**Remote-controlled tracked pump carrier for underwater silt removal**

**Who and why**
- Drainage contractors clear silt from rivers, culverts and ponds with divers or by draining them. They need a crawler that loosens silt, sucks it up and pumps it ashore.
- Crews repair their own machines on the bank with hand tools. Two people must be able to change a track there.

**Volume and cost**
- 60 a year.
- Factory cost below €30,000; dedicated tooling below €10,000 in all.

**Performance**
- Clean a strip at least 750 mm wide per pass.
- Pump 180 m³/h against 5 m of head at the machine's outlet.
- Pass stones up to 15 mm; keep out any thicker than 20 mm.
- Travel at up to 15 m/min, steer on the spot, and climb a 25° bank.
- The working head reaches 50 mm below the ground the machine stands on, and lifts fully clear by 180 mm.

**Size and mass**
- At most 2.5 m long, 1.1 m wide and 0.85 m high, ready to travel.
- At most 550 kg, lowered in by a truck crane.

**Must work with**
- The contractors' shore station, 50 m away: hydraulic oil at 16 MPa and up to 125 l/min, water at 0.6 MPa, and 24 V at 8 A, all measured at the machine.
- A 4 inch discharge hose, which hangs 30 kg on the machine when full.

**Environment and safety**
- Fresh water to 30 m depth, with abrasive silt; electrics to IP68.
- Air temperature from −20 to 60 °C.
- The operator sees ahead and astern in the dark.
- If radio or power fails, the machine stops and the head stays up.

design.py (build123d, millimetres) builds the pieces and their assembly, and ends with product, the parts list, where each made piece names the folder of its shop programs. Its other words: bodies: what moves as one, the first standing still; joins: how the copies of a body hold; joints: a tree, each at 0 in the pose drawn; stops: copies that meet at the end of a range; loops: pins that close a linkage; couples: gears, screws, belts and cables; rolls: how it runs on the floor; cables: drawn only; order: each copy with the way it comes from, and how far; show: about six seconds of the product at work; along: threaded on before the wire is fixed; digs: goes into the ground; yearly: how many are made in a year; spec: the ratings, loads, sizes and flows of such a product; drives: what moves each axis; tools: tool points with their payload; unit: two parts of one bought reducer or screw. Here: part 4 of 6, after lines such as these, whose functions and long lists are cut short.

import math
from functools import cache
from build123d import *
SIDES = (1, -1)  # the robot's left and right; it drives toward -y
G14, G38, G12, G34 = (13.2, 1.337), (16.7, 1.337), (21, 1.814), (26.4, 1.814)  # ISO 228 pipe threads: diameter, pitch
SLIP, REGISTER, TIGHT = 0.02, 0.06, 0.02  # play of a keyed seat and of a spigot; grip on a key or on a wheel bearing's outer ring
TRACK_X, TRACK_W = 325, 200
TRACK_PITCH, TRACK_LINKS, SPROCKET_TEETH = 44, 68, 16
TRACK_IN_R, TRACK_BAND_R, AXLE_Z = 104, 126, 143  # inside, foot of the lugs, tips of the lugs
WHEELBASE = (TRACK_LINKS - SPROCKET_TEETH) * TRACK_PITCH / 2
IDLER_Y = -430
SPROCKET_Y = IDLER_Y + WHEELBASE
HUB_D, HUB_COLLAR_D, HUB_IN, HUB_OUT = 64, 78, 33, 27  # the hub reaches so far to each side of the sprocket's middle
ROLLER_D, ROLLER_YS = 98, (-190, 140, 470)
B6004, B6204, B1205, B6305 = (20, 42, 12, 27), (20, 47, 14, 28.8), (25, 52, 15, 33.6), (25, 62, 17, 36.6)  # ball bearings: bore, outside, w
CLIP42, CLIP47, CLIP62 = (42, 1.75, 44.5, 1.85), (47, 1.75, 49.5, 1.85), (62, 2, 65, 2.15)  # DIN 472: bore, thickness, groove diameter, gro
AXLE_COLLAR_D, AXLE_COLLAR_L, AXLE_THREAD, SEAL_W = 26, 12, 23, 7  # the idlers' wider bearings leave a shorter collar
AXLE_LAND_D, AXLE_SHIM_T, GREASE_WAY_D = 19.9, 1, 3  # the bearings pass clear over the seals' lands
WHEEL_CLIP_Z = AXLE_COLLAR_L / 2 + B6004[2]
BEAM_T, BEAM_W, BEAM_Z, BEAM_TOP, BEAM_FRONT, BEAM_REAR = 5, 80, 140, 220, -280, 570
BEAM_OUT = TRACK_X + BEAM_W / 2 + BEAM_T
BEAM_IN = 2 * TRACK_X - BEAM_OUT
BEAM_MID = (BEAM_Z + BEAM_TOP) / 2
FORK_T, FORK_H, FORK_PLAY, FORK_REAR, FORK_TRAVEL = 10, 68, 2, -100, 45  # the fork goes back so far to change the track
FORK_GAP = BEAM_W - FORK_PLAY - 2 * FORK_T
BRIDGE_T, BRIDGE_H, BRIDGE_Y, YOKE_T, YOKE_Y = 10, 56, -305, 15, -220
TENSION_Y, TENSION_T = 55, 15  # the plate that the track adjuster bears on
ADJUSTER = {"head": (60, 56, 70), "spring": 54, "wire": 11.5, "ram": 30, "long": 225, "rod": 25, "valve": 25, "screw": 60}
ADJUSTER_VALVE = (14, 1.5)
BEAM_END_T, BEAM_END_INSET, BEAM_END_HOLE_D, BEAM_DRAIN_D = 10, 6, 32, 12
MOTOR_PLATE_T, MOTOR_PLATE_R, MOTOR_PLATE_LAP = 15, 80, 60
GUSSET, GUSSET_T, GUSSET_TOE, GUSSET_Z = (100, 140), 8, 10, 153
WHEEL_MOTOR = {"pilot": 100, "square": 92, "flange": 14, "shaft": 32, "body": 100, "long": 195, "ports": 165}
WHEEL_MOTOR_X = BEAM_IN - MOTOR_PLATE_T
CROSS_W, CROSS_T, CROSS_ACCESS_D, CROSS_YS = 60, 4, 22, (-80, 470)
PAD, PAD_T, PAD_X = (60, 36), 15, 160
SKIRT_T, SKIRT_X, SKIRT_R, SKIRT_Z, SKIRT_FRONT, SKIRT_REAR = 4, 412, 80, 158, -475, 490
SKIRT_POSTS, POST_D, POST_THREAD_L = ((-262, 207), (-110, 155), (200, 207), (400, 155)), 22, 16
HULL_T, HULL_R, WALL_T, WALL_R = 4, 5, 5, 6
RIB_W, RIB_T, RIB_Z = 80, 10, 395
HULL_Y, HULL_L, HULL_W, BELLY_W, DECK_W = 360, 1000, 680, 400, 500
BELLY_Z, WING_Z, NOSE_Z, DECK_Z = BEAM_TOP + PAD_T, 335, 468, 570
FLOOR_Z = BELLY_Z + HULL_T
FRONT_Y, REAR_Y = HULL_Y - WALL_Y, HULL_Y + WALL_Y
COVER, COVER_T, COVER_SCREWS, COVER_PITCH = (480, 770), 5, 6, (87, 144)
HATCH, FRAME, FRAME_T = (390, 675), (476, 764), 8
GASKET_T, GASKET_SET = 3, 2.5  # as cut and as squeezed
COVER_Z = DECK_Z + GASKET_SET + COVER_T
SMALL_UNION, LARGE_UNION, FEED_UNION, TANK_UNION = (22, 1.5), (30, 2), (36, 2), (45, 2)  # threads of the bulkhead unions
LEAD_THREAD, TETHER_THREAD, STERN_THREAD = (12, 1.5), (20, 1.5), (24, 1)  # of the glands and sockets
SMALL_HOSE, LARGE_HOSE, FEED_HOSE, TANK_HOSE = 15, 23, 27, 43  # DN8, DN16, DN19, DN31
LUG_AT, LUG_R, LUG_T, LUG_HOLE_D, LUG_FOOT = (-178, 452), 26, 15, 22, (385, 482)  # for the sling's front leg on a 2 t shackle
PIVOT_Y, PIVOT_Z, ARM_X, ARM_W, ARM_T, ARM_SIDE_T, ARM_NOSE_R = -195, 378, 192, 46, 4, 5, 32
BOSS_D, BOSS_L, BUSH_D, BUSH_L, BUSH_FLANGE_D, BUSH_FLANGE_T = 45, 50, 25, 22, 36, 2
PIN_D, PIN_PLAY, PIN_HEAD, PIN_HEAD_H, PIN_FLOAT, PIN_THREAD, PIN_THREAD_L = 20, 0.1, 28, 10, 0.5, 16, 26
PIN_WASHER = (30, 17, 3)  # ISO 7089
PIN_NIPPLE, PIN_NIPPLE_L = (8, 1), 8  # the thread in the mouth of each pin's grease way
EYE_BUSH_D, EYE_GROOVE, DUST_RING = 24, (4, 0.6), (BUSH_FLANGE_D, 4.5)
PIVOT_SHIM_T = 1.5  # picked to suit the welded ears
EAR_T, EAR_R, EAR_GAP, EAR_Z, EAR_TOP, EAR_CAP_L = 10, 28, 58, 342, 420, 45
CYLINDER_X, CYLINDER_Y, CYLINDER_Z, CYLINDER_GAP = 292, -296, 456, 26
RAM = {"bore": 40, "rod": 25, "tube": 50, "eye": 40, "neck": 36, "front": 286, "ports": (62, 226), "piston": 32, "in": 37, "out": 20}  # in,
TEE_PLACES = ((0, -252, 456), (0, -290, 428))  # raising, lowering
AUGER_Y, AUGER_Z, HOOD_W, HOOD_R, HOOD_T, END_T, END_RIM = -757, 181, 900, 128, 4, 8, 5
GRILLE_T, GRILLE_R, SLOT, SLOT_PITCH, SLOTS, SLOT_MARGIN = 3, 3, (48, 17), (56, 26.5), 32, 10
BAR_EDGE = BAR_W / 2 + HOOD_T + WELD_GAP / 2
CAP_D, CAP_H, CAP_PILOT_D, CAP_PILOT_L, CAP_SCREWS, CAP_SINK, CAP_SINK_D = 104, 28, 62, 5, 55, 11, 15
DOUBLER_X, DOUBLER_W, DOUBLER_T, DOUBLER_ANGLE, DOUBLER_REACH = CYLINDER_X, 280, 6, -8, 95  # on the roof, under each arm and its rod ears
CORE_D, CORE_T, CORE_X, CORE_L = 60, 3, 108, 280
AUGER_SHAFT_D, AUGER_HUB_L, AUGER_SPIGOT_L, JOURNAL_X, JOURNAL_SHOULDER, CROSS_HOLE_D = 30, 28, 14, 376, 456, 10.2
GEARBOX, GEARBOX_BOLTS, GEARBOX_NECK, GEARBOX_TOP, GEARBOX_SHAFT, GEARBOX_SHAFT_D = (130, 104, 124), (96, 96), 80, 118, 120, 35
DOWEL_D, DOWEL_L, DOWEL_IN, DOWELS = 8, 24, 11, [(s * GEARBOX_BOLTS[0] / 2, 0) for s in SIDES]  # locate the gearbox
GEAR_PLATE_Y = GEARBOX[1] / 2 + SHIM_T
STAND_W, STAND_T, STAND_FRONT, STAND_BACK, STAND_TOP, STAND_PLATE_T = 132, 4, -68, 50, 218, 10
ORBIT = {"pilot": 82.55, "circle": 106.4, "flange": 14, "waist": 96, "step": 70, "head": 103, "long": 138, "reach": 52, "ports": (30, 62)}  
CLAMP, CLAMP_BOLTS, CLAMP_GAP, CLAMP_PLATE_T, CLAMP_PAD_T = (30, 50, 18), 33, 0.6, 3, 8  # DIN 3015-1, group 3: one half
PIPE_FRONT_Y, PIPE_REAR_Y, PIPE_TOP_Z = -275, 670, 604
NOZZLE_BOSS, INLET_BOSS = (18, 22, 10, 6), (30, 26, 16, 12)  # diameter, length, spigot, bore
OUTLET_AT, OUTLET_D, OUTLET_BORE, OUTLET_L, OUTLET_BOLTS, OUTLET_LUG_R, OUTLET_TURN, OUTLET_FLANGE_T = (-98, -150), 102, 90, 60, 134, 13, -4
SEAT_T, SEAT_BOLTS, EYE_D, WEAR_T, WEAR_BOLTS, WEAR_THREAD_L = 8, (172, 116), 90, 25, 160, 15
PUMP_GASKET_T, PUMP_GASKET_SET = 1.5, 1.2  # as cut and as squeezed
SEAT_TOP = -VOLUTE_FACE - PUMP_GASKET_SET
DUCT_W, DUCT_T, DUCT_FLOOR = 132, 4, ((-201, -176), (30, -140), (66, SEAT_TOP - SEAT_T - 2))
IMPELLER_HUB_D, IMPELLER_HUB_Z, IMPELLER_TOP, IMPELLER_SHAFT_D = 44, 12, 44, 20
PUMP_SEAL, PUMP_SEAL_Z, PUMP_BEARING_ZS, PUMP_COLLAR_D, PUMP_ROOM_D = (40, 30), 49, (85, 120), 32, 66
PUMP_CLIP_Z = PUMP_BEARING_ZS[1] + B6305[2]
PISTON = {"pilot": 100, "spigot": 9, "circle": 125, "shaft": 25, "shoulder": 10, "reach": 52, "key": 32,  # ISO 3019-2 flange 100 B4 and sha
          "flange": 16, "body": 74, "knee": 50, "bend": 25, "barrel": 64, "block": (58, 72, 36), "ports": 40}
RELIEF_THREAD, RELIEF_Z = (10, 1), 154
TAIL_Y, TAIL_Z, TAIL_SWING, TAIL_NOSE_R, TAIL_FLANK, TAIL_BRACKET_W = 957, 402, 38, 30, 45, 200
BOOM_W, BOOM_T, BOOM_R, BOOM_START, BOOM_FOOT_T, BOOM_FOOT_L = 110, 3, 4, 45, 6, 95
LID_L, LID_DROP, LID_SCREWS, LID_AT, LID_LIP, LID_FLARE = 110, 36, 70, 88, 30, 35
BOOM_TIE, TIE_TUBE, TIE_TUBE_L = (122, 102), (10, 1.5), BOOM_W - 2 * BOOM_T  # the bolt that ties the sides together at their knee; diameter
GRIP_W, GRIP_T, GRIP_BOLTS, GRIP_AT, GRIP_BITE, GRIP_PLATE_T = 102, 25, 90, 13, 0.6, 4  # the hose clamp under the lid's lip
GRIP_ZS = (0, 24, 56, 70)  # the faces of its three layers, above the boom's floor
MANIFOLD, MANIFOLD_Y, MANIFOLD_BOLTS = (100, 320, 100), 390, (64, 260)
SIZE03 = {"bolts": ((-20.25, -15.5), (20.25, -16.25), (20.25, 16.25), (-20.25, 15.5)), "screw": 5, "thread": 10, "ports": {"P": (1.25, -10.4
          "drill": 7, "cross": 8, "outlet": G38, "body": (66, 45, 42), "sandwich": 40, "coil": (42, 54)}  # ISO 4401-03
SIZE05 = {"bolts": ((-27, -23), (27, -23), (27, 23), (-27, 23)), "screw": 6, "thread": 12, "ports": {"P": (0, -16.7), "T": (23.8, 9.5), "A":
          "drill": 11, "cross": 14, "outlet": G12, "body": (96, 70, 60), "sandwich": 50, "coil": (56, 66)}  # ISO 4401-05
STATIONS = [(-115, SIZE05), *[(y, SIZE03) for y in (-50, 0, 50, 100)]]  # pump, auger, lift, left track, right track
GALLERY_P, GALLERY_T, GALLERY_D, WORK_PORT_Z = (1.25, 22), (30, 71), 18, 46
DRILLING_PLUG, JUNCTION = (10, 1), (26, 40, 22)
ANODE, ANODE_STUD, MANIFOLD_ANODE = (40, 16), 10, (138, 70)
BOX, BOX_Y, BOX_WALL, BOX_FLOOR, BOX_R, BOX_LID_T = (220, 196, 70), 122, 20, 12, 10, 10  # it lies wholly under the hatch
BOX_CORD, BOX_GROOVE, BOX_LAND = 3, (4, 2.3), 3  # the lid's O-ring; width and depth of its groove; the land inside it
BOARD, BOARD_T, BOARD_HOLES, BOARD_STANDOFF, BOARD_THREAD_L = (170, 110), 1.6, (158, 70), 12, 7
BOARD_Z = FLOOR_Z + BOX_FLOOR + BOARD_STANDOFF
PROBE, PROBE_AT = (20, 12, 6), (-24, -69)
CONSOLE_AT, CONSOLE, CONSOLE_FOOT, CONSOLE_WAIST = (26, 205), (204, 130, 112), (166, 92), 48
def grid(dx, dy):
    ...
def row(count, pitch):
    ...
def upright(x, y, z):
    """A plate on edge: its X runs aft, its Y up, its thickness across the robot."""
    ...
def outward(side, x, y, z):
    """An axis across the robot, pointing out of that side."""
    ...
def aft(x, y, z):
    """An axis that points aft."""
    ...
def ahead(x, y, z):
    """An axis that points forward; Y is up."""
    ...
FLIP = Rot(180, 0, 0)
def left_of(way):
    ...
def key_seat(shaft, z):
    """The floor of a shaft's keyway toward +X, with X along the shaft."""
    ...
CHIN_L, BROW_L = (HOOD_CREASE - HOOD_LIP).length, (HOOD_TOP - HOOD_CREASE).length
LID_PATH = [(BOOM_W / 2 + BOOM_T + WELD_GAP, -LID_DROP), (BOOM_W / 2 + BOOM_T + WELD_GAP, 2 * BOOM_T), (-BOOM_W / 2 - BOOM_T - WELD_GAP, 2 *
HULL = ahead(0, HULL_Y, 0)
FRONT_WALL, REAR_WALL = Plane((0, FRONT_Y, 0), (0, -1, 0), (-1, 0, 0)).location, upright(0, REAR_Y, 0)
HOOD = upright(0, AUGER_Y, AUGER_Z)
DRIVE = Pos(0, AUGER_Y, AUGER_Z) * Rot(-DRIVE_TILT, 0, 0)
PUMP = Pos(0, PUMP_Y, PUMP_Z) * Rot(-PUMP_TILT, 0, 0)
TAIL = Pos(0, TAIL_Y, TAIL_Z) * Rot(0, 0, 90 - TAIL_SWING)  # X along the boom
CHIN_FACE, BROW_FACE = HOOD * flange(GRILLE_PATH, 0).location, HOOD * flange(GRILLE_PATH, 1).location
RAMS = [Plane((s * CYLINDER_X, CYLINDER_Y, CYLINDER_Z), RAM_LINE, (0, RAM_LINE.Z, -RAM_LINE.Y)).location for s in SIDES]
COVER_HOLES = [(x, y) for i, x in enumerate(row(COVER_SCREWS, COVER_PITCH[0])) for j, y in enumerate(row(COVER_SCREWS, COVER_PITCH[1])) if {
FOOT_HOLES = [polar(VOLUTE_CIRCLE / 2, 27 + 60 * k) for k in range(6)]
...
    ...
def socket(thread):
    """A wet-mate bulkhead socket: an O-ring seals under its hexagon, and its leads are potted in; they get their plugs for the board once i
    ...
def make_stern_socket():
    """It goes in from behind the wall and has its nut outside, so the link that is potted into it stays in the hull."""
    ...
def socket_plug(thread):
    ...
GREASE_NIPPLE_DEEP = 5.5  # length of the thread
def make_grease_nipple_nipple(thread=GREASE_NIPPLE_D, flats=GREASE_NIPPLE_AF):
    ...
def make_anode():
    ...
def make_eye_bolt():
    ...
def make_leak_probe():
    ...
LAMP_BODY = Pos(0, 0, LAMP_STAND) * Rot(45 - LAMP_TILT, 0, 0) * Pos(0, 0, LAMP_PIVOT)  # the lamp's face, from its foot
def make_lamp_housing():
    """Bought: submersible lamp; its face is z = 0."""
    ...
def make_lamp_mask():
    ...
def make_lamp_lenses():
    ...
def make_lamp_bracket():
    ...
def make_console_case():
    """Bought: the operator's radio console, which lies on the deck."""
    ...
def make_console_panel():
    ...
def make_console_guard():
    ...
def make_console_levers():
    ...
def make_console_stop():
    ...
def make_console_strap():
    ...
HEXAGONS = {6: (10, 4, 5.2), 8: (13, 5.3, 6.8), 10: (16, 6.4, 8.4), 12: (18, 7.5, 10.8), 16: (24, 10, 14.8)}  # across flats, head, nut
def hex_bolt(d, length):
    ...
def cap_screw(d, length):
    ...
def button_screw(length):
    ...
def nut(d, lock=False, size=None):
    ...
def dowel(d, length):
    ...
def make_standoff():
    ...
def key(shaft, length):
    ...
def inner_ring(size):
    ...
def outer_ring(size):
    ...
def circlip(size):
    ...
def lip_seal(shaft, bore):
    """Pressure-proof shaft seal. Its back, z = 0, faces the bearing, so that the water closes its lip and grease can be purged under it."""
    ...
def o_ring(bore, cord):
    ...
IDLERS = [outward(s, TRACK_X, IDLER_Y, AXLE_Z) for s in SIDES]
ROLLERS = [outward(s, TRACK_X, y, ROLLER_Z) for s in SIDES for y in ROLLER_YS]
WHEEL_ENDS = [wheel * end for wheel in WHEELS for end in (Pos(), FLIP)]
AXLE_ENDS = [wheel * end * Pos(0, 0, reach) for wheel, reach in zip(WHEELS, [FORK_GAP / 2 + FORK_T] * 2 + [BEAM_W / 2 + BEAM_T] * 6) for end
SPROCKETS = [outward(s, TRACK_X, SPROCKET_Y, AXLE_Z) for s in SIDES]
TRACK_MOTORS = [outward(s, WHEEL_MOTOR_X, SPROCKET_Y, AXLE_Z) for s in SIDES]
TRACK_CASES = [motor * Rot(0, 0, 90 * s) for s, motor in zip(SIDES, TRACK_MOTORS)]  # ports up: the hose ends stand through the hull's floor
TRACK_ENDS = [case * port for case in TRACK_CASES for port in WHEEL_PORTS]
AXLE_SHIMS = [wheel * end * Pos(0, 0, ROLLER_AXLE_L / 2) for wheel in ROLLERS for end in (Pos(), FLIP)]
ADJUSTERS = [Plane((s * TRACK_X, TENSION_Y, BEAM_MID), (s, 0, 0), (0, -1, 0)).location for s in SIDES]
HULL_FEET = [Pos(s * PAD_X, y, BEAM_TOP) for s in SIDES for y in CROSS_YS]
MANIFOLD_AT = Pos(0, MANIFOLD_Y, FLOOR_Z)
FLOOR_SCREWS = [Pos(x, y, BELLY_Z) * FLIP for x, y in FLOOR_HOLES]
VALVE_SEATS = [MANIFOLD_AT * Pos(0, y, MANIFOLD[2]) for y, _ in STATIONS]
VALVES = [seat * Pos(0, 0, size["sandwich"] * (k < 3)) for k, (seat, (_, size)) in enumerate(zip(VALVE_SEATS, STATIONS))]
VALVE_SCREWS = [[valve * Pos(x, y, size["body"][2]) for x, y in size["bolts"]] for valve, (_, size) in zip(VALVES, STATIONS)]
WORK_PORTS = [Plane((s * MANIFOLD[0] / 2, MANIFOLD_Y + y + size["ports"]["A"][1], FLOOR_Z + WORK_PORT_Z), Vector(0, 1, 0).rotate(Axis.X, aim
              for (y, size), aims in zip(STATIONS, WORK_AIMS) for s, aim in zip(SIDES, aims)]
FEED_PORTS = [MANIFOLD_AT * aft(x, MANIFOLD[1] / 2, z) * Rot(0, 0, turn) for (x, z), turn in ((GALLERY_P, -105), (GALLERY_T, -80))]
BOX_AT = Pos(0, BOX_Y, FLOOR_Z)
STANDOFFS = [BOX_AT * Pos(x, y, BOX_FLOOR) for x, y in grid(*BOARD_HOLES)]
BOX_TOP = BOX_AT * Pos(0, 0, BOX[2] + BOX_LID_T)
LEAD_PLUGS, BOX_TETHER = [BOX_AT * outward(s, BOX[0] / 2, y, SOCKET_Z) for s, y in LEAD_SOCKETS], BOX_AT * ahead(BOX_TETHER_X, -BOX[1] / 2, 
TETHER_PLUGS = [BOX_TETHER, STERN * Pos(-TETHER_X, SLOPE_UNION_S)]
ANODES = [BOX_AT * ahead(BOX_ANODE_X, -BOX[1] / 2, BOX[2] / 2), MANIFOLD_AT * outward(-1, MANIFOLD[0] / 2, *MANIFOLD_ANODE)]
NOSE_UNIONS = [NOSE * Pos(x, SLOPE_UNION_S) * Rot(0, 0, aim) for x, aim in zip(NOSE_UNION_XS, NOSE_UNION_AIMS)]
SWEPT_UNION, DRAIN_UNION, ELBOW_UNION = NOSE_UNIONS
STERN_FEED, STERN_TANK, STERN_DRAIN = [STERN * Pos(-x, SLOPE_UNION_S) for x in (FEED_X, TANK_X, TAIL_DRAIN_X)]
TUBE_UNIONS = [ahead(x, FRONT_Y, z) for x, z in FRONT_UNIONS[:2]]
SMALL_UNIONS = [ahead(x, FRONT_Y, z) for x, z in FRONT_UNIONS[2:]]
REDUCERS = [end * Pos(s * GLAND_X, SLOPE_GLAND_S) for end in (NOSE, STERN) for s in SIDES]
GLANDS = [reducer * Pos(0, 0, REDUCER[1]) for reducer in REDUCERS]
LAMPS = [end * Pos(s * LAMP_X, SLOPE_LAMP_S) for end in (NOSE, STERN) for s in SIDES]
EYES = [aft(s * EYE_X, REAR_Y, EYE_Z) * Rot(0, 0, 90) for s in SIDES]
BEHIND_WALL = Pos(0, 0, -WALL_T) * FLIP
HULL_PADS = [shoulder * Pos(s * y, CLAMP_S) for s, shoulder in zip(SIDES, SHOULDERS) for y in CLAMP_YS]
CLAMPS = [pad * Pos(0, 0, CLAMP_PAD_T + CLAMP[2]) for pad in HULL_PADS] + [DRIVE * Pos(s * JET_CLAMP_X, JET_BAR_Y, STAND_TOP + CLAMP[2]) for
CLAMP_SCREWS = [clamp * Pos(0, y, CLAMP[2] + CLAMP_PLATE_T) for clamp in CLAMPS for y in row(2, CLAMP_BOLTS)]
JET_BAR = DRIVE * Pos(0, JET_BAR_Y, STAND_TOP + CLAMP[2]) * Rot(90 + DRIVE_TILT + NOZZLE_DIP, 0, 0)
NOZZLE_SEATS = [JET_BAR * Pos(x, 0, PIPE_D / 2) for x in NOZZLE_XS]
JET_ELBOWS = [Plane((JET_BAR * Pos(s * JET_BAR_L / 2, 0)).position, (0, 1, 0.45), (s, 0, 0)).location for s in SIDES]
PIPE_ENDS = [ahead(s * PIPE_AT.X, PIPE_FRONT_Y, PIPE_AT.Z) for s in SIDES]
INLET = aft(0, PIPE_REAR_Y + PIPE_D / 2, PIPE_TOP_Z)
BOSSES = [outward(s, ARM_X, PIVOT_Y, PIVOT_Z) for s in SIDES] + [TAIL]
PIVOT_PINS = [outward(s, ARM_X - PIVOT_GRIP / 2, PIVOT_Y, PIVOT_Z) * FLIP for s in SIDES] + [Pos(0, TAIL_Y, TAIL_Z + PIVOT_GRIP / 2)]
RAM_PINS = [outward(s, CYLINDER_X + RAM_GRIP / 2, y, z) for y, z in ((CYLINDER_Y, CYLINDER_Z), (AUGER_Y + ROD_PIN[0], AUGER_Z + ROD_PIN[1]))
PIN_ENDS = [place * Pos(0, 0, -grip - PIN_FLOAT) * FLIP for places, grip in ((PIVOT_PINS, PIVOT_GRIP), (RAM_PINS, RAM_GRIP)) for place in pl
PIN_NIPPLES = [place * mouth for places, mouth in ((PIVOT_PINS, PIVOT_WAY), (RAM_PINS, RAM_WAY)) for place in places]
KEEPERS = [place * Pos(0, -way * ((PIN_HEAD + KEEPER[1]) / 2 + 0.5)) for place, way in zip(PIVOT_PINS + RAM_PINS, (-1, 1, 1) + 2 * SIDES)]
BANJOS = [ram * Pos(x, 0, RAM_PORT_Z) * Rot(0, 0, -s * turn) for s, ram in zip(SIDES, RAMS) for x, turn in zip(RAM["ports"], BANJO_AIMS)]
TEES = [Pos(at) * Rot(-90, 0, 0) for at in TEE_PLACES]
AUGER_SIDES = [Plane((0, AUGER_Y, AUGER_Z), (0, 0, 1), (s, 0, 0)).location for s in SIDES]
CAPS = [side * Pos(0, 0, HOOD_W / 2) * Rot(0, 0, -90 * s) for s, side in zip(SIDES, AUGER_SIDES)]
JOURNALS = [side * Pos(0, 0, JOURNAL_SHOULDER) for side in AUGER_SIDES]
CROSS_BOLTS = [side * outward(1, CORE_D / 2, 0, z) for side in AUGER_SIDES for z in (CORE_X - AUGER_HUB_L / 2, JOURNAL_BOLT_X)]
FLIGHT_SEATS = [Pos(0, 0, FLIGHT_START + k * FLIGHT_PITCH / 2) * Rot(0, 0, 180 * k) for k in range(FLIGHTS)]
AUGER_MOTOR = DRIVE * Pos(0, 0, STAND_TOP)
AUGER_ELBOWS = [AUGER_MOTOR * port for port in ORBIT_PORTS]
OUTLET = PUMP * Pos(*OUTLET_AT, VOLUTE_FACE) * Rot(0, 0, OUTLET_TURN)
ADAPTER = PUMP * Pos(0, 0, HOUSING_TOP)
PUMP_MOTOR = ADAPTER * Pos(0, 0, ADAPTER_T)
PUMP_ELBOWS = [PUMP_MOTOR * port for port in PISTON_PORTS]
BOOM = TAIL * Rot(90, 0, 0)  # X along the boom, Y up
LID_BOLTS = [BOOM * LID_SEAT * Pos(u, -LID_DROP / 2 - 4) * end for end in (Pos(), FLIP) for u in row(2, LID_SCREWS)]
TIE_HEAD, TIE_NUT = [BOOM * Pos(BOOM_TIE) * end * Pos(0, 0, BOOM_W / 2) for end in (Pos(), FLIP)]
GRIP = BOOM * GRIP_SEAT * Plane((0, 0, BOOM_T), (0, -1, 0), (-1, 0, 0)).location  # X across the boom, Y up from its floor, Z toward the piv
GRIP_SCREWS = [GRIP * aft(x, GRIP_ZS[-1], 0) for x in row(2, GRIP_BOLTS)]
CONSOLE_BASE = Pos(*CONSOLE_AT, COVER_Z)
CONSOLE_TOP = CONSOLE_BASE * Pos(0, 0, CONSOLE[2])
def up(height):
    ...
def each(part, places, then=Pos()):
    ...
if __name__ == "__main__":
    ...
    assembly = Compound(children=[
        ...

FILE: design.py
        *each(make_motor_gusset(), [Plane((s * WHEEL_MOTOR_X, CROSS_YS[1] + CROSS_W / 2, GUSSET_Z), (-s, 0, 0), (0, 0, -s)).location for s in SIDES]),  # Motor gusset
        *each(make_beam_side(), [upright(s * x, 0, 0) for s in SIDES for x in (BEAM_IN + BEAM_T / 2, BEAM_OUT - BEAM_T / 2)]),  # Beam side
        *each(make_beam_web(), [Pos(s * TRACK_X, (BEAM_FRONT + BEAM_REAR) / 2, z) for s in SIDES for z in (BEAM_Z + BEAM_T / 2, BEAM_TOP - BEAM_T / 2)]),  # Beam web
        *each(make_beam_end(), [aft(s * TRACK_X, BEAM_REAR - BEAM_END_INSET - BEAM_END_T / 2, BEAM_MID) for s in SIDES]),  # Beam end
        *each(make_tension_plate(), [aft(s * TRACK_X, TENSION_Y + TENSION_T / 2, BEAM_MID) for s in SIDES]),  # Tension plate
        *each(make_track_skid(), [upright(s * TRACK_X, y, BEAM_TOP) for s in SIDES for y in ROLLER_YS]),  # Track skid
        *each(make_motor_plate(), [upright(s * (BEAM_IN - MOTOR_PLATE_T / 2), SPROCKET_Y, AXLE_Z) for s in SIDES]),  # Motor plate
        *each(make_hull_spacer(), HULL_FEET),  # Hull spacer
        *each(make_hull_knee(), [Plane((s * PAD_X, y, FLOOR_Z), (s, 0, 0), (0, -s, 0)).location for s in SIDES for y in CROSS_YS]),  # Hull knee
        *each(make_hull_pad(), EYES, BEHIND_WALL),  # Hull pad
        *each(make_skirt_post(), [outward(s, SKIRT_X, y, z) for s in SIDES for y, z in SKIRT_POSTS]),  # Skirt post
        *each(make_skirt(), [upright(s * (SKIRT_X + SKIRT_T / 2), 0, 0) for s in SIDES]),  # Skirt
        *each(button_screw(16), [outward(s, SKIRT_X + SKIRT_T, y, z) for s in SIDES for y, z in SKIRT_POSTS]),  # Skirt screw
        *each(make_fork_arm(), [upright(s * (TRACK_X + t * (FORK_GAP + FORK_T) / 2), IDLER_Y, AXLE_Z) for s in SIDES for t in (-1, 1)]),  # Fork arm
        *each(make_fork_bridge(), [aft(s * TRACK_X, BRIDGE_Y, BEAM_MID) for s in SIDES]),  # Fork bridge
        *each(make_fork_yoke(), [aft(s * TRACK_X, YOKE_Y, BEAM_MID) for s in SIDES]),  # Fork yoke
        *each(make_track_adjuster(), ADJUSTERS),  # Track adjuster
        *each(make_adjuster_rod(), ADJUSTERS),  # Adjuster rod
        *each(greaser(ADJUSTER_VALVE[0], 12, 19, 22), ADJUSTERS, ADJUSTER_PORT),  # Adjuster valve
        *each(hex_bolt(10, 20), ADJUSTERS, ADJUSTER_FOOT * up(BEAM_T)),  # Adjuster screw
        *each(make_idler(), IDLERS),  # Idler
        *each(make_idler_axle(), IDLERS),  # Idler axle
        *each(make_roller(), ROLLERS),  # Roller
        *each(make_roller_axle(), ROLLERS),  # Roller axle
        *each(inner_ring(B6204), WHEEL_ENDS[:4], up(WHEEL_CLIP_Z - B6204[2])),  # Idler bearing inner ring
        *each(outer_ring(B6204), WHEEL_ENDS[:4], up(WHEEL_CLIP_Z - B6204[2])),  # Idler bearing outer ring
        *each(circlip(CLIP47), WHEEL_ENDS[:4], up(WHEEL_CLIP_Z + 0.05)),  # Idler circlip
        *each(lip_seal(AXLE_LAND_D, B6204[1]), WHEEL_ENDS[:4], up(WHEEL_CLIP_Z + CLIP47[3])),  # Idler seal
        *each(inner_ring(B6004), WHEEL_ENDS[4:], up(AXLE_COLLAR_L / 2)),  # Roller bearing inner ring
        *each(outer_ring(B6004), WHEEL_ENDS[4:], up(AXLE_COLLAR_L / 2)),  # Roller bearing outer ring
        *each(circlip(CLIP42), WHEEL_ENDS[4:], up(WHEEL_CLIP_Z + 0.05)),  # Roller circlip
        *each(lip_seal(AXLE_LAND_D, B6004[1]), WHEEL_ENDS[4:], up(WHEEL_CLIP_Z + CLIP42[3])),  # Roller seal
        *each(washer(20, 10.5, AXLE_SHIM_T), AXLE_SHIMS),  # Axle shim
        *each(hex_bolt(10, 25), AXLE_ENDS[::2]),  # Axle screw
        *each(greaser(10, 25, *HEXAGONS[10][:2]), AXLE_ENDS[1::2]),  # Grease screw
        *each(make_track_motor(), TRACK_CASES),  # Track motor
        *each(make_track_motor_shaft(), TRACK_MOTORS),  # Track motor shaft
        *each(cap_screw(12, 30), [motor * Pos(x, y, -WHEEL_MOTOR["flange"]) * FLIP for motor in TRACK_MOTORS for x, y in grid(WHEEL_MOTOR["square"], WHEEL_MOTOR["square"])]),  # Track motor screw
        *each(key(WHEEL_MOTOR["shaft"], 50), TRACK_MOTORS, key_seat(WHEEL_MOTOR["shaft"], WHEEL_KEY_Z).location),  # Sprocket key
        *each(make_sprocket_hub(), SPROCKETS),  # Sprocket hub
        *each(make_sprocket(), SPROCKETS),  # Sprocket
        *each(make_sprocket_washer(), SPROCKETS, up(HUB_OUT)),  # Sprocket washer
        *each(hex_bolt(12, 25), SPROCKETS, up(HUB_OUT + 6)),  # Sprocket screw
        *each(make_track(), [upright(s * TRACK_X, IDLER_Y + WHEELBASE / 2, AXLE_Z) for s in SIDES]),  # Rubber track
        HULL * make_hull_tub(),  # Hull tub-1
        HULL * make_hull_top(),  # Hull top-1
        FRONT_WALL * make_front_wall(),  # Front wall-1
        Pos(0, FRONT_Y + WALL_T + RIB_W / 2, RIB_Z) * make_wall_rib(),  # Wall rib-1
        REAR_WALL * make_rear_wall(),  # Rear wall-1
        Pos(0, HULL_Y, DECK_Z - HULL_T - FRAME_T) * make_hatch_frame(),  # Hatch frame-1
        Pos(0, HULL_Y, DECK_Z - (GASKET_T - GASKET_SET) / 2) * make_cover_gasket(),  # Cover gasket-1
        Pos(0, HULL_Y, COVER_Z - COVER_T) * make_deck_cover(),  # Deck cover-1
        *each(button_screw(20), [Pos(x, HULL_Y + y, COVER_Z) for x, y in COVER_HOLES]),  # Cover screw
        *each(cap_screw(12, 35), HULL_FEET, up(-CROSS_T) * FLIP),  # Hull screw
        *each(make_arm_ear(), [upright(s * (ARM_X + t * (EAR_GAP + EAR_T) / 2), PIVOT_Y, PIVOT_Z) for s in SIDES for t in (-1, 1)]),  # Arm ear
        *each(make_ear_cap(), [Pos(s * ARM_X, FRONT_Y - EAR_CAP_L / 2, EAR_TOP) for s in SIDES]),  # Ear cap
        *each(make_cheek(), [upright(s * (CYLINDER_X + t * (CYLINDER_GAP + EAR_T) / 2), CYLINDER_Y, CYLINDER_Z) for s in SIDES for t in (-1, 1)]),  # Cheek
        *each(make_cheek_cap(), [upright(s * CYLINDER_X, CYLINDER_Y, CYLINDER_Z) * Plane(CHEEK_PEAK, CHEEK_BROW - CHEEK_PEAK, left_of(CHEEK_PEAK - CHEEK_BROW)).location * Pos(12, 0) for s in SIDES]),  # Cheek cap
        *each(make_clamp_pad(), HULL_PADS),  # Clamp pad
        *each(make_tail_bracket(), [Pos(0, TAIL_Y, TAIL_Z + t * (EAR_GAP + EAR_T) / 2) for t in (-1, 1)]),  # Tail bracket
        *each(make_eye_bolt(), EYES),  # Eye bolt
        upright(0, *LUG_AT) * make_lifting_lug(),  # Lifting lug-1
        MANIFOLD_AT * make_manifold(),  # Manifold-1
        *each(washer(16, 8.4, 1.6), FLOOR_SCREWS),  # Floor washer
        *each(hex_bolt(8, 20), FLOOR_SCREWS, up(1.6)),  # Floor screw
        *each(make_port_plug(), [MANIFOLD_AT * ahead(x, -MANIFOLD[1] / 2, z) for x, z in (GALLERY_P, GALLERY_T)]),  # Gallery plug
        *each(make_drilling_plug(), [MANIFOLD_AT * outward(1, MANIFOLD[0] / 2, y + size["ports"]["T"][1], GALLERY_T[1]) for y, size in STATIONS[1:]]),  # Drilling plug
        VALVE_SEATS[0] * sandwich_valve(SIZE05),  # Pump flow valve-1
        VALVE_SEATS[1] * sandwich_valve(SIZE03),  # Auger relief valve-1
        VALVE_SEATS[2] * sandwich_valve(SIZE03),  # Counterbalance valve-1
        VALVES[0] * solenoid_valve(SIZE05),  # Pump valve-1
        VALVES[1] * solenoid_valve(SIZE03),  # Auger valve-1
        VALVES[2] * solenoid_valve(SIZE03),  # Lift valve-1
        *each(solenoid_valve(SIZE03), VALVES[3:]),  # Track valve
        *each(cap_screw(6, 120), VALVE_SCREWS[0]),  # Pump valve screw
        *each(cap_screw(5, 90), VALVE_SCREWS[1] + VALVE_SCREWS[2]),  # Stack screw
        *each(cap_screw(5, 50), VALVE_SCREWS[3] + VALVE_SCREWS[4]),  # Valve screw
        *each(hose_end(SMALL_HOSE, G38, LONG_ELBOW_Z), WORK_PORTS[2:]),  # Manifold elbow
        *each(hose_end(FEED_HOSE, G34, *FEED_ELBOW), FEED_PORTS),  # Feed hose end
        *each(hose_end(SMALL_HOSE, G38), TRACK_ENDS),  # Small hose end
        INLET * up(INLET_BOSS[1]) * hose_end(LARGE_HOSE, G12),  # Large hose end-1
        *each(make_anode(), ANODES),  # Anode
        *each(hose_union(SMALL_HOSE, SMALL_UNION), SMALL_UNIONS),  # Small union
        *each(make_tube_union(), TUBE_UNIONS),  # Tube union
        *each(nut(SMALL_UNION[0], size=(30, 8)), SMALL_UNIONS + TUBE_UNIONS, BEHIND_WALL),  # Small union nut
        STERN_DRAIN * hose_union(LARGE_HOSE, LARGE_UNION),  # Large union-1
        SWEPT_UNION * make_swept_union(),  # Swept union-1
        ELBOW_UNION * make_elbow_union(),  # Elbow union-1
        DRAIN_UNION * make_swept_union(),  # Drain union-1
        *each(nut(LARGE_UNION[0], size=(38, 9)), [*NOSE_UNIONS, STERN_DRAIN], BEHIND_WALL),  # Large union nut
        STERN_FEED * hose_union(FEED_HOSE, FEED_UNION),  # Feed union-1
        STERN_FEED * BEHIND_WALL * nut(FEED_UNION[0], size=(46, 10)),  # Feed union nut-1
        STERN_TANK * make_tank_union(),  # Tank union-1
        STERN_TANK * BEHIND_WALL * nut(TANK_UNION[0], size=(55, 10)),  # Tank union nut-1
        *each(make_gland_reducer(), REDUCERS),  # Gland reducer
        *each(gland(LEAD_THREAD, 15, 22, 6), GLANDS),  # Cable gland
        *each(socket(LEAD_THREAD), LEAD_PLUGS),  # Lead socket
        *each(socket_plug(LEAD_THREAD), LEAD_PLUGS),  # Lead plug
        TETHER_PLUGS[0] * socket(TETHER_THREAD),  # Tether socket-1
        TETHER_PLUGS[1] * make_stern_socket(),  # Stern socket-1
        TETHER_PLUGS[1] * nut(STERN_THREAD[0], size=(30, 6)),  # Stern socket nut-1
        *each(socket_plug(TETHER_THREAD), TETHER_PLUGS),  # Tether plug
        BOX_AT * make_electronics_box(),  # Electronics box-1
        *each(make_standoff(), STANDOFFS),  # Board standoff
        Pos(0, BOX_Y, BOARD_Z) * make_driver_board(),  # Driver board-1
        *each(cap_screw(3, 6), STANDOFFS, up(BOARD_STANDOFF + BOARD_T)),  # Board screw
        BOX_AT * Pos(*PROBE_AT, BOX_FLOOR) * make_leak_probe(),  # Leak probe-1
        BOX_AT * up(BOX[2] - BOX_GROOVE[1] / 2) * make_box_o_ring(),  # Box O-ring-1
        BOX_AT * up(BOX[2]) * make_box_lid(),  # Box lid-1
        *each(cap_screw(6, 20), [BOX_TOP * Pos(at) for at in BOX_SCREWS]),  # Box screw
        *each(make_lamp_bracket(), LAMPS),  # Lamp bracket
        *each(make_lamp_housing(), LAMPS, LAMP_BODY),  # Lamp housing
        *each(make_lamp_lenses(), LAMPS, LAMP_BODY),  # Lamp lenses
        *each(make_lamp_mask(), LAMPS, LAMP_BODY),  # Lamp mask
        *each(nut(8, True), LAMPS, BEHIND_WALL),  # Lamp nut
        Pos(0, PIPE_REAR_Y, PIPE_TOP_Z) * make_water_pipe(),  # Water pipe-1
        INLET * make_inlet_boss(),  # Inlet boss-1
        *each(hose_end(LARGE_HOSE), PIPE_ENDS),  # Pipe hose end
        *each(make_clamp_half(), [clamp * half for clamp in CLAMPS for half in (FLIP, Pos())]),  # Clamp half
        *each(make_clamp_plate(), CLAMPS, up(CLAMP[2])),  # Clamp plate
        *each(hex_bolt(6, 45), CLAMP_SCREWS[:8]),  # Clamp screw
        *each(hex_bolt(6, 60), CLAMP_SCREWS[8:]),  # Bar clamp screw
        *each(nut(6, True), CLAMP_SCREWS[8:], up(-CLAMP_PLATE_T - 2 * CLAMP[2] - STAND_PLATE_T) * FLIP),  # Bar clamp nut
        *each(make_pivot_boss(), BOSSES),  # Pivot boss
        *each(make_pivot_bush(), [place * end for place in BOSSES for end in (Pos(), FLIP)], up(BOSS_L / 2)),  # Pivot bush
        *each(washer(BUSH_FLANGE_D, PIN_D + 0.2, PIVOT_SHIM_T), [place * end for place in BOSSES for end in (Pos(), FLIP)], up(EAR_GAP / 2 - PIVOT_SHIM_T)),  # Pivot shim
        *each(o_ring(*DUST_RING), [place * end for place in BOSSES for end in (Pos(), FLIP)], up((BOSS_L + EAR_GAP) / 4)),  # Pivot O-ring
        *each(make_pivot_pin(), PIVOT_PINS),  # Pivot pin
        *each(make_cylinder_pin(), RAM_PINS),  # Cylinder pin
        *each(make_grease_nipple_nipple(PIN_NIPPLE[0], 9), PIN_NIPPLES),  # Pin grease nipple
        *each(make_pin_keeper(), KEEPERS),  # Pin keeper
        *each(washer(*PIN_WASHER), PIN_ENDS),  # Pin washer
        *each(nut(PIN_THREAD, True), PIN_ENDS, up(PIN_WASHER[2])),  # Pin nut
        *each(make_boom_foot(), [TAIL * up(t * (BOSS_L / 2 - 7)) for t in (-1, 1)]),  # Boom foot
        *each(make_boom_side(), [BOOM * up(t * (BOOM_W - BOOM_T) / 2) for t in (1, -1)]),  # Boom side
        BOOM * make_boom_floor(),  # Boom floor-1
        GRIP * make_lower_hose_grip(),  # Lower hose grip-1
        GRIP * make_middle_hose_grip(),  # Middle hose grip-1
        GRIP * make_upper_hose_grip(),  # Upper hose grip-1
        GRIP * aft(0, GRIP_ZS[-1], 0) * make_grip_plate(),  # Grip plate-1
        *each(hex_bolt(6, 90), GRIP_SCREWS, up(GRIP_PLATE_T)),  # Grip screw
        *each(nut(6, True), GRIP_SCREWS, up(-GRIP_ZS[-1] - BOOM_T) * FLIP),  # Grip nut
        BOOM * LID_SEAT * Rot(0, 90, 0) * make_boom_lid(),  # Boom lid-1
        BOOM * LID_SEAT * Pos(LID_L / 2, 2 * BOOM_T) * Rot(0, 0, LID_FLARE) * Rot(-90, 0, 0) * make_lid_lip(),  # Lid lip-1
        TIE_HEAD * up(-BOOM_T - TIE_TUBE_L) * make_boom_spacer(),  # Boom spacer-1
        TIE_HEAD * hex_bolt(6, 120),  # Boom tie bolt-1
        TIE_NUT * nut(6, True),  # Boom tie nut-1
        *each(hex_bolt(6, 16), LID_BOLTS, up(LID_PATH[0][0])),  # Lid screw
        *each(nut(6, True), LID_BOLTS, up(BOOM_W / 2 - BOOM_T) * FLIP),  # Lid nut
        *each(make_arm_side(), [upright(s * (ARM_X + t * (ARM_W - ARM_SIDE_T) / 2), PIVOT_Y, PIVOT_Z) for s in SIDES for t in (-1, 1)]),  # Arm side
        *each(make_arm_top(), [upright(s * ARM_X, PIVOT_Y, PIVOT_Z) for s in SIDES]),  # Arm top
        *each(make_arm_underside(), [upright(s * ARM_X, PIVOT_Y, PIVOT_Z) for s in SIDES]),  # Arm underside
        *each(make_cylinder_barrel(), RAMS),  # Cylinder barrel
        *each(make_cylinder_rod(), RAMS),  # Cylinder rod

        *each(make_eye_bush(), RAM_PINS, up(-RAM_GRIP / 2)),  # Eye bush
        *each(make_banjo(), BANJOS),  # Banjo
        *each(make_banjo_bolt(), BANJOS, up(BANJO_H)),  # Banjo bolt
        TEES[0] * hose_tee(),  # Hose tee-1
        TEES[1] * hose_tee(TEE_SWEEP),  # Swept hose tee-1
        Pos(TEE_PLACES[0]) * make_raising_tube(),  # Raising tube-1
        Pos(TEE_PLACES[1]) * make_lowering_tube(),  # Lowering tube-1
        HOOD * make_hood_shell(),  # Hood shell-1
        *each(make_hood_doubler(), [upright(s * DOUBLER_X, AUGER_Y, AUGER_Z) for s in SIDES]),  # Hood doubler
        *each(make_hood_end(), [upright(s * (HOOD_W - END_T) / 2, AUGER_Y, AUGER_Z) for s in SIDES]),  # Hood end
        *each(make_rod_ear(), [upright(s * (CYLINDER_X + t * (CYLINDER_GAP + EAR_T) / 2), AUGER_Y, AUGER_Z) for s in SIDES for t in (-1, 1)]),  # Rod ear
        *each(make_grille_bar(), [CHIN_FACE * Pos(BAR_EDGE, 0), BROW_FACE * Pos(BROW_L - BAR_EDGE, 0)]),  # Grille bar
        *each(make_grille_tab(), [CHIN_FACE * Pos(p) for p in CHIN_SCREWS[-2:]] + [BROW_FACE * Pos(p) for p in BROW_SCREWS[-2:]]),  # Grille tab
        HOOD * make_grille(),  # Grille-1
        *each(hex_bolt(8, 12), [CHIN_FACE * Pos(p) for p in CHIN_SCREWS] + [BROW_FACE * Pos(p) for p in BROW_SCREWS], up(GRILLE_T)),  # Grille screw
        DRIVE * aft(0, GEAR_PLATE_Y, 0) * make_gearbox_plate(),  # Gearbox plate-1
        DRIVE * aft(0, GEARBOX[1] / 2, 0) * make_gearbox_shim(),  # Gearbox shim-1
        *each(dowel(DOWEL_D, DOWEL_L), [DRIVE * ahead(x, GEAR_PLATE_Y + DOWEL_IN, z) for x, z in DOWELS]),  # Gearbox dowel
        DRIVE * make_gearbox(),  # Gearbox-1
        AUGER_SIDES[0] * make_gearbox_output(),  # Gearbox output-1
        DRIVE * make_gearbox_input(),  # Gearbox input-1
        *each(hex_bolt(10, 120), [DRIVE * ahead(x, -GEARBOX[1] / 2, z) for x, z in grid(*GEARBOX_BOLTS)]),  # Gearbox screw
        *each(make_auger_core(), AUGER_SIDES, up(CORE_X)),  # Auger core
        *each(make_auger_drive_hub(), AUGER_SIDES, up(CORE_X) * FLIP),  # Auger drive hub
        *each(make_auger_hub(), AUGER_SIDES, up(CORE_X + CORE_L)),  # Auger hub
        *each(make_right_hand_flight(), [AUGER_SIDES[0] * Rot(0, 0, -90) * seat for seat in FLIGHT_SEATS]),  # Right-hand flight
        *each(make_left_hand_flight(), [AUGER_SIDES[1] * Rot(0, 0, -90) * seat for seat in FLIGHT_SEATS]),  # Left-hand flight
        *each(make_auger_journal(), JOURNALS),  # Auger journal
        *each(hex_bolt(10, 75), CROSS_BOLTS),  # Cross bolt
        *each(nut(10, True), CROSS_BOLTS, up(-CORE_D) * FLIP),  # Cross bolt nut
        *each(inner_ring(B1205), JOURNALS),  # Auger bearing inner ring
        *each(outer_ring(B1205), JOURNALS),  # Auger bearing outer ring
        *each(lip_seal(AUGER_SHAFT_D - REGISTER, B1205[1]), CAPS, up(0.5 - CAP_PILOT_L + SEAL_W) * FLIP),  # Auger seal
        *each(make_auger_cap(), CAPS),  # Auger cap
        *each(make_grease_nipple_nipple(), CAPS, CAP_NIPPLE),  # Grease nipple
        *each(cap_screw(8, 25), [cap * Pos(x, y, CAP_H - CAP_SINK) for cap in CAPS for x, y in grid(CAP_SCREWS, CAP_SCREWS)]),  # Cap screw
        DRIVE * make_motor_stand(),  # Motor stand-1
        AUGER_MOTOR * make_stand_plate(),  # Stand plate-1
        DRIVE * up(COUPLING_Z) * make_auger_coupling(),  # Auger coupling-1
        AUGER_MOTOR * make_auger_motor(),  # Auger motor-1
        AUGER_MOTOR * make_auger_motor_shaft(),  # Auger motor shaft-1
        *each(hex_bolt(10, 25), [AUGER_MOTOR * Pos(p.X, p.Y, ORBIT["flange"]) for p in ORBIT_HOLES]),  # Auger motor screw
        *each(hose_end(SMALL_HOSE, G38, ELBOW_Z), AUGER_ELBOWS),  # Small hose elbow
        JET_BAR * make_jet_bar(),  # Jet bar-1
        *each(make_nozzle_boss(), NOZZLE_SEATS),  # Nozzle boss
        *each(make_nozzle(), NOZZLE_SEATS, up(NOZZLE_BOSS[1])),  # Nozzle
        *each(hose_end(LARGE_HOSE, None, ELBOW_Z), JET_ELBOWS),  # Pipe hose elbow
        *each(make_duct_side(), [PUMP * upright(s * (DUCT_W - DUCT_T) / 2, 0, 0) for s in SIDES]),  # Duct side
        PUMP * upright(0, 0, 0) * make_duct_floor(),  # Duct floor-1
        PUMP * up(SEAT_TOP) * make_pump_seat(),  # Pump seat-1
        PUMP * up(SEAT_TOP - (PUMP_GASKET_T - PUMP_GASKET_SET) / 2) * make_seat_gasket(),  # Seat gasket-1
        PUMP * up(SEAT_TOP) * make_wear_plate(),  # Wear plate-1
        PUMP * make_volute(),  # Volute-1
        *each(hex_bolt(8, 20), [PUMP * Pos(x, y, SEAT_TOP - SEAT_T) * FLIP for x, y in grid(*SEAT_BOLTS) + [(x, 0) for x in row(2, WEAR_BOLTS)]]),  # Seat screw
        OUTLET * up((PUMP_GASKET_SET - PUMP_GASKET_T) / 2) * make_outlet_gasket(),  # Outlet gasket-1
        OUTLET * up(PUMP_GASKET_SET) * make_outlet_flange(),  # Outlet flange-1
        OUTLET * up(PUMP_GASKET_SET + OUTLET_FLANGE_T) * make_outlet_spigot(),  # Outlet spigot-1
        *each(cap_screw(8, 20), [OUTLET * Pos(x, 0, PUMP_GASKET_SET + OUTLET_FLANGE_T) for x in row(2, OUTLET_BOLTS)]),  # Outlet screw
        PUMP * make_bearing_housing(),  # Bearing housing-1
        PUMP * RELIEF_SEAT * make_relief_plug(),  # Relief plug-1
        PUMP * up(O_GROOVE[2] + O_GROOVE[1] / 2) * o_ring(O_GROOVE[0], O_RING[1]),  # Housing O-ring-1
        ADAPTER * make_motor_adapter(),  # Motor adapter-1
        *each(o_ring(*PILOT_RING), [ADAPTER, PUMP_MOTOR], up(PILOT_GROOVE[2] + PILOT_GROOVE[1] / 2)),  # Pilot O-ring
        *each(cap_screw(8, 25), [PUMP * Pos(p.X, p.Y, HOUSING_BACK) for p in FOOT_HOLES]),  # Housing screw
        PUMP * make_pump_shaft(),  # Pump shaft-1
        *each(inner_ring(B6305), [PUMP * up(z) for z in PUMP_BEARING_ZS]),  # Pump bearing inner ring
        *each(outer_ring(B6305), [PUMP * up(z) for z in PUMP_BEARING_ZS]),  # Pump bearing outer ring
        PUMP * up(SPACER_Z) * make_bearing_spacer(),  # Bearing spacer-1
        PUMP * up(PUMP_CLIP_Z + 0.1) * circlip(CLIP62),  # Pump circlip-1
        PUMP * up(PUMP_SEAL_Z) * make_pump_seal(),  # Pump seal-1
        PUMP * up(PUMP_SEAL_Z) * make_pump_seal_rotor(),  # Pump seal rotor-1
        PUMP * key_seat(*PUMP_KEYS[0][::2]).location * key(*PUMP_KEYS[0][:2]),  # Impeller key-1
        PUMP * key_seat(*PUMP_KEYS[1][::2]).location * key(*PUMP_KEYS[1][:2]),  # Pump key-1
        PUMP_MOTOR * key_seat(PISTON["shaft"], PISTON_KEY_Z).location * key(PISTON["shaft"], PISTON["key"]),  # Pump motor key-1
        PUMP * make_impeller(),  # Impeller-1
        PUMP * up(IMPELLER_HUB_Z) * FLIP * make_impeller_washer(),  # Impeller washer-1
        PUMP * up(IMPELLER_HUB_Z - 5) * FLIP * hex_bolt(8, 20),  # Impeller screw-1
        PUMP * up(PUMP_CLIP_Z) * make_pump_coupling(),  # Pump coupling-1
        PUMP_MOTOR * make_pump_motor(),  # Pump motor-1
        PUMP_MOTOR * make_pump_motor_shaft(),  # Pump motor shaft-1
        *each(cap_screw(10, 45), [PUMP_MOTOR * Pos(p.X, p.Y, PISTON["flange"]) for p in PISTON_HOLES]),  # Pump motor screw
        *each(make_lifting_ring(), [PUMP * seat for seat in RING_SEATS]),  # Lifting ring
        *each(hose_end(LARGE_HOSE, G12, LONG_ELBOW_Z), PUMP_ELBOWS + WORK_PORTS[:2]),  # Large hose elbow
        PUMP_MOTOR * PISTON_DRAIN * make_drain_valve(),  # Drain valve-1
        CONSOLE_BASE * make_console_case(),  # Console case-1
        CONSOLE_TOP * make_console_panel(),  # Console panel-1
        *each(make_console_guard(), [CONSOLE_TOP * Pos(s * (CONSOLE[0] / 2 + 7), 0) for s in SIDES]),  # Console guard
        CONSOLE_TOP * Pos(0, 22, 12) * make_console_levers(),  # Console levers-1
        CONSOLE_TOP * Pos(0, -28, 12) * make_console_stop(),  # Console stop button-1
        CONSOLE_BASE * Pos(CONSOLE[0] / 2 + 34, 36) * make_console_strap(),  # Console strap-1
    ])


# ---- The product ----

GREEN, YELLOW, BLUE, DARK = "#7cdc1c paint", "#f6d012 paint", "#4b9bdb paint", "#4a4643 paint"
S235, S355, C45, INOX, IRON = "mild steel S235", "structural steel S355", "steel C45", "stainless steel 304", "cast iron"


def made(material, finish, *names, **more):
    return {name: {"folder": name.lower().replace(" ", "_").replace("-", "_"), "material": material, "finish": finish, **more} for name in names}


def standard(name, finish="stainless steel"):
    return {"bought": name, "finish": finish}


def unit(name, material, finish, grams, *threads):
    return {"bought": name, "material": material, "finish": finish, "grams": grams, "threads": list(threads)}


def xyz(place):
    return [round(v, 3) for v in (place.position if isinstance(place, Location) else Vector(place))]


def axis(place, way=(0, 0, 1)):
    return [round(v, 5) for v in (place * Pos(way)).position - place.position]


def male(thread, length, start=0):
    return {"male": True, "d": thread[0], "pitch": thread[1], "from": [0, 0, -start], "to": [0, 0, -length]}


def female(thread, length, place=Pos()):
    return {"male": False, "d": thread[0], "pitch": thread[1], "from": xyz(place), "to": xyz(place * up(-length))}


def n(name, *numbers):
    return [f"{name}-{k}" for k in numbers]


def all_of(name, count, first=1):
    return n(name, *range(first, first + count))


def pair(name, k, size=2):
    """The copies of a piece that belong to place k, counted from 1."""
    return all_of(name, size, size * (k - 1) + 1)


def join(how, first, *others):
    return [[first, other, how] for other in others]


def put(copies, way=None, travel=None, **more):
    step = {"put": [copies] if isinstance(copies, str) else copies, **more}
    return {**step, "from": axis(way) if isinstance(way, Location) else list(way), "travel": travel} if way is not None else step


def put_each(name, places, travel, first=1):
    """Each copy comes in along its own axis."""
    return [put(f"{name}-{k}", place, travel) for k, place in enumerate(places, first)]


def group(name, *steps):
    return {"group": name, "steps": list(steps)}


UP, DOWN, FORE, AFT = (0, 0, 1), (0, 0, -1), (0, -1, 0), (0, 1, 0)
BOTH = list(zip((1, 2), SIDES, ("left", "right")))
WHEEL_NAMES = [("Idler", k) for k in (1, 2)] + [("Roller", k) for k in range(1, 7)]
WHEEL_JOINTS = ["left idler", "right idler"] + [f"{side} roller {k}" for side in ("left", "right") for k in (1, 2, 3)]
HOSE_GRIPS = [f"{layer} hose grip-1" for layer in ("Lower", "Middle", "Upper")]
TRACK_MOTOR, AUGER_DRIVE = "orbital wheel motor 250 cm3, 16 MPa, 32 mm keyed shaft on taper roller bearings", "orbital motor 200 cm3, 16 MPa, SAE A flange, splined shaft 6 x 26 x 32"
PUMP_DRIVE, BEVEL = "bent-axis piston motor 34 cm3, 16 MPa, ISO 3019-2 flange 100, 25 mm keyed shaft, shaft seal for 7 bar in the case", "sealed bevel gearbox 1:1, 400 N m, through shaft 35 mm, all three ends splined 6 x 26 x 32"
CYLINDER = f"hydraulic cylinder 40/25 x {RAM['in'] + RAM['out']}, eye ends for 20 mm pins, 180 bar"
VALVE = "spring-centred, 315 bar, potted 24 V 30 W coils with a moulded lead, for 100 m of water"
TRACK_RAM = f"track adjuster, grease ram {ADJUSTER['rod']} x {FORK_TRAVEL + 20} with recoil spring {ADJUSTER['spring']} across of SiCr wire {ADJUSTER['wire']}, 220 N/mm, set to 9 kN"
LAMP, RADIO, FACE_SEAL = "submersible LED lamp 24 V 9 W with 1080p camera, IP68", "radio console, six levers and emergency stop", "double mechanical seal cartridge 25 x 40, silicon carbide"

PIECES = {
    **made(S235, GREEN, "Beam web", "Beam end", "Tension plate", "Wall rib", "Hull knee", "Hull pad", "Hull spacer", "Skirt post", "Skirt", "Fork arm", "Fork bridge", "Fork yoke", "Hull tub", "Hull top", "Front wall", "Rear wall",
           "Hatch frame", "Deck cover", "Arm ear", "Ear cap", "Cheek", "Cheek cap", "Clamp pad", "Tail bracket", "Pivot boss", "Boom foot", "Boom side", "Boom floor", "Boom lid", "Lid lip", "Grip plate", "Arm top",
           "Arm underside", "Hood shell", "Hood end", "Rod ear", "Grille bar", "Grille tab", "Grille", "Gearbox plate", "Auger core", "Auger hub", "Right-hand flight", "Left-hand flight", "Auger cap", "Motor stand",
           "Stand plate", "Pin keeper", "Duct side", "Duct floor", "Pump seat"),
    **made(S235, "black paint", "Raising tube", "Lowering tube"),
    **made(S355, GREEN, "Cross member", "Beam side", "Motor gusset", "Motor plate", "Sprocket", "Sprocket hub", "Track skid", "Lifting lug", "Arm side", "Hood doubler", "Auger drive hub"),
    **made(S235, "zinc steel", "Sprocket washer"),
    **made(S235, YELLOW, "Outlet flange"),
    **made(S235, DARK, "Motor adapter"),
    **made(S235, "#8fa58a paint", "Outlet spigot", inside="#6c6a68 paint"),
    **made("ductile iron", GREEN, "Idler"),
    **made(C45, GREEN, "Roller"),
    **made("alloy steel 42CrMo4", GREEN, "Auger coupling"),
    **made(C45, "blackened steel", "Pump coupling"),
    **made(S235, "steel", "Bearing spacer"),
    **made("stainless steel 420", "blackened steel", "Pivot pin", "Cylinder pin"),
    **made("phosphor bronze", "bronze", "Pivot bush"),
    **made(IRON, YELLOW, "Volute", "Bearing housing"),
    **made("alloy steel 42CrMo4", "dark grey paint", "Impeller"),  # cast, machined soft and hardened
    **made("wear steel 450 HB", "dark grey paint", "Wear plate"),
    **made("stainless steel 420", "stainless steel", "Pump shaft", "Idler axle", "Roller axle", "Auger journal"),
    **made("PP", "black plastic", "Lower hose grip", "Middle hose grip", "Upper hose grip"),
    **made(INOX, "stainless steel", "Water pipe", "Jet bar", "Nozzle boss", "Inlet boss", "Gearbox shim", "Impeller washer", "Boom spacer"),
    **made("rubber NBR", "black rubber", "Cover gasket", "Seat gasket", "Outlet gasket"),
    **made("aluminium 6061-T6", "aluminium", "Manifold", "Electronics box", "Box lid"),
    **made("FR4", "green plastic", "Driver board"),
    "Rubber track": unit(f"rubber track {TRACK_W} x {TRACK_PITCH} x {TRACK_LINKS}, steel cores and cords", "rubber", "#34342f rubber", 24000),
    "Track adjuster": unit(TRACK_RAM, "steel", "dark grey paint", 2600, female(ADJUSTER_VALVE, 14, ADJUSTER_PORT), female((10, 1.5), 18, ADJUSTER_FOOT)),
    "Adjuster rod": unit(TRACK_RAM, "steel, hard chromed", "chrome", 650, {**male((16, 2), 0), "from": [0, 0, ADJUSTER_REACH], "to": [0, 0, ADJUSTER_REACH + YOKE_T - 1]}),
    "Adjuster valve": unit("track adjuster's fill and release valve M14x1.5 with grease nipple, A4", "stainless steel", "stainless steel", 60, male(ADJUSTER_VALVE, 12)),
    "Grease screw": unit("drilled hexagon screw M10x25 with grease nipple, A4, thread lock", "stainless steel", "stainless steel", 26, male((10, 1.5), 25)),
    "Grease nipple": unit("grease nipple M6, DIN 71412 A, straight", "stainless steel", "stainless steel", 3, male((6, 1), 5.5)),
    "Pin grease nipple": unit("grease nipple M8x1, DIN 71412 A, straight", "stainless steel", "stainless steel", 5, male(PIN_NIPPLE, GREASE_NIPPLE_DEEP)),
    "Eye bush": unit(f"wrapped bronze bush {PIN_D} x {EYE_BUSH_D} x {RAM_EYE_W} with grease groove and two lip seals", "bronze", "bronze", 28),
    "Axle shim": unit("shim ring DIN 988 10 x 20, picked to suit, about 1 thick", "stainless steel", "stainless steel", 2),
    "Pivot shim": unit("shim ring 20 x 36, picked to suit, about 1.5 thick", "stainless steel", "stainless steel", 8),
    "Track motor": unit(TRACK_MOTOR, "cast iron", "dark grey paint", 9500, *[female(G38, 14, port) for port in WHEEL_PORTS]),
    "Track motor shaft": unit(TRACK_MOTOR, "steel", "steel", 1900, female((12, 1.75), 24, up(WHEEL_SHAFT_END))),
    "Auger motor": unit(AUGER_DRIVE, "cast iron", BLUE, 7200, *[female(G38, 14, port) for port in ORBIT_PORTS]),
    "Auger motor shaft": unit(AUGER_DRIVE, "steel", "steel", 800),
    "Pump motor": unit(PUMP_DRIVE, "cast iron", DARK, 7600, *[female(G12, 14, port) for port in PISTON_PORTS], female(G38, 13, PISTON_DRAIN)),
    "Pump motor shaft": unit(PUMP_DRIVE, "steel", "steel", 800),
    "Gearbox": unit(BEVEL, "cast iron", GREEN, 5500),
    "Gearbox output": unit(BEVEL, "steel", "steel", 1500),
    "Gearbox input": unit(BEVEL, "steel", "steel", 700),
    "Cylinder barrel": unit(CYLINDER, "steel", GREEN, 2300, *[female(G14, 13, Pos(x, 0, RAM_PORT_Z)) for x in RAM["ports"]]),
    "Cylinder rod": unit(CYLINDER, "steel, hard chromed", "chrome", 1350),
    "Pump seal": unit(FACE_SEAL, "stainless steel", "stainless steel", 90),
    "Pump seal rotor": unit(FACE_SEAL, "stainless steel", "dark grey paint", 50),
    "Relief plug": unit("pressure relief plug M10x1 taper, opens outward at 0.5 bar, thread sealant", "stainless steel", "stainless steel", 10, male(RELIEF_THREAD, 8)),
    "Pump valve": unit(f"4/3 solenoid valve ISO 4401-05, 120 l/min, A and B open to T at rest, {VALVE}", "stainless steel", "stainless steel", 4400),
    "Auger valve": unit(f"4/3 proportional valve ISO 4401-03, pressure-compensated, 24 l/min, all ports shut at rest, {VALVE}", "stainless steel", "stainless steel", 1900),
    "Lift valve": unit(f"4/3 proportional valve ISO 4401-03, pressure-compensated, meters in 3 l/min, A and B open to T at rest, {VALVE}", "stainless steel", "stainless steel", 1900),
    "Track valve": unit(f"4/3 proportional valve ISO 4401-03, pressure-compensated, 6 l/min, all ports shut at rest, {VALVE}", "stainless steel", "stainless steel", 1900),
    "Pump flow valve": unit("flow regulator in P, set to 85 l/min, sandwich plate ISO 4401-05", "stainless steel", "stainless steel", 2400),
    "Auger relief valve": unit("cross-port relief valve, sandwich plate ISO 4401-03, set to 150 bar", "stainless steel", "stainless steel", 1100),
    "Counterbalance valve": unit("double counterbalance valve, set to 175 bar, pilot ratio 4.5, sandwich plate ISO 4401-03", "stainless steel", "stainless steel", 1100),
    "Gallery plug": unit("screw plug DIN 908 G3/4 with sealing ring", "steel", "zinc steel", 70, male(G34, 12)),
    "Anode": unit("sacrificial anode for fresh water, 40 x 16, with M8 stud", "magnesium", "#a9adb0 metal", 45, male((8, 1.25), ANODE_STUD)),
    "Drilling plug": unit("taper screw plug DIN906 M10x1, steel, hexagon socket 5, thread sealant", "steel", "zinc steel", 4, male(DRILLING_PLUG, 8)),
    "Small hose end": unit("hose end DN8 with G3/8 adaptor", "steel", "zinc steel", 110, male(G38, 12)),
    "Large hose end": unit("hose end DN16 with G1/2 adaptor", "steel", "zinc steel", 200, male(G12, 12)),
    "Small hose elbow": unit("90 degree hose end DN8 with G3/8 adaptor", "steel", "zinc steel", 130, male(G38, 12)),
    "Manifold elbow": unit("long 90 degree hose end DN8 with G3/8 adaptor", "steel", "zinc steel", 150, male(G38, 12)),
    "Feed hose end": unit("45 degree hose end DN19 with G3/4 adaptor", "steel", "zinc steel", 330, male(G34, 12)),
    "Large hose elbow": unit("90 degree hose end DN16 with G1/2 adaptor", "steel", "zinc steel", 240, male(G12, 12)),
    "Pipe hose end": unit("hose end DN16 with cutting ring coupling DIN 2353 22L", "stainless steel", "stainless steel", 240),
    "Pipe hose elbow": unit("90 degree hose end DN16 with cutting ring coupling DIN 2353 22L", "stainless steel", "stainless steel", 280),
    "Small union": unit("bulkhead union M22x1.5 with two hose ends DN8", "stainless steel", "stainless steel", 200, male(SMALL_UNION, 20)),
    "Large union": unit("bulkhead union M30x2 with two hose ends DN16", "stainless steel", "stainless steel", 380, male(LARGE_UNION, 20)),
    "Swept union": unit("bulkhead union M30x2 with a 45 degree and a straight hose end DN16, 250 bar", "stainless steel", "stainless steel", 400, male(LARGE_UNION, 20)),
    "Elbow union": unit("bulkhead union M30x2 with a 90 degree and a straight hose end DN16, 250 bar", "stainless steel", "stainless steel", 420, male(LARGE_UNION, 20)),
    "Drain union": unit("bulkhead union M30x2 with a 45 degree and a straight hose end DN16", "stainless steel", "stainless steel", 400, male(LARGE_UNION, 20)),
    "Feed union": unit("bulkhead union M36x2 with two hose ends DN19", "stainless steel", "stainless steel", 520, male(FEED_UNION, 20)),
    "Tank union": unit("reducing bulkhead union M45x2 with hose ends DN31 and DN19", "stainless steel", "stainless steel", 800, male(TANK_UNION, 20)),
    "Tube union": unit("bulkhead union M22x1.5 with a hose end DN8 and a cutting ring coupling DIN 2353 12L", "stainless steel", "stainless steel", 170, male(SMALL_UNION, 20)),
    "Feed union nut": unit("bulkhead lock nut M36x2", "stainless steel", "stainless steel", 60, female(FEED_UNION, 10, up(10))),
    "Tank union nut": unit("bulkhead lock nut M45x2", "stainless steel", "stainless steel", 80, female(TANK_UNION, 10, up(10))),
    "Small union nut": unit("bulkhead lock nut M22x1.5", "stainless steel", "stainless steel", 25, female(SMALL_UNION, 8, up(8))),
    "Large union nut": unit("bulkhead lock nut M30x2", "stainless steel", "stainless steel", 40, female(LARGE_UNION, 9, up(9))),
    "Banjo": unit("banjo hose end G1/4, DN8", "steel", "#d8bf8a metal", 90),
    "Banjo bolt": unit("banjo bolt G1/4 with 0.8 mm restrictor and sealing washers", "steel", "#d8bf8a metal", 45, male(G14, BANJO_H + 11, BANJO_H - 2)),
    "Hose tee": unit("tee with two hose ends DN8 and a cutting ring coupling DIN 2353 12L", "steel", "zinc steel", 240),
    "Swept hose tee": unit("tee with two 45 degree hose ends DN8 and a cutting ring coupling DIN 2353 12L", "steel", "zinc steel", 270),
    "Drain valve": unit("in-line check valve G3/8 with swept elbows and hose end", "stainless steel", "#77797c metal", 700, male(G38, 12)),
    "Nozzle": unit("water jet nozzle G1/4, 3 mm", "stainless steel", "stainless steel", 30, male(G14, 10)),
    "Clamp half": unit("pipe clamp half DIN 3015-1, 22 mm", "PP", "#127a62 plastic", 18),
    "Clamp plate": unit("cover plate for pipe clamp DIN 3015-1", "stainless steel", "stainless steel", 36),
    "Cable gland": standard("GLAND M12", "nickel-plated"),  # these grip the lamps' leads where they leave the flooded hull, and seal nothing
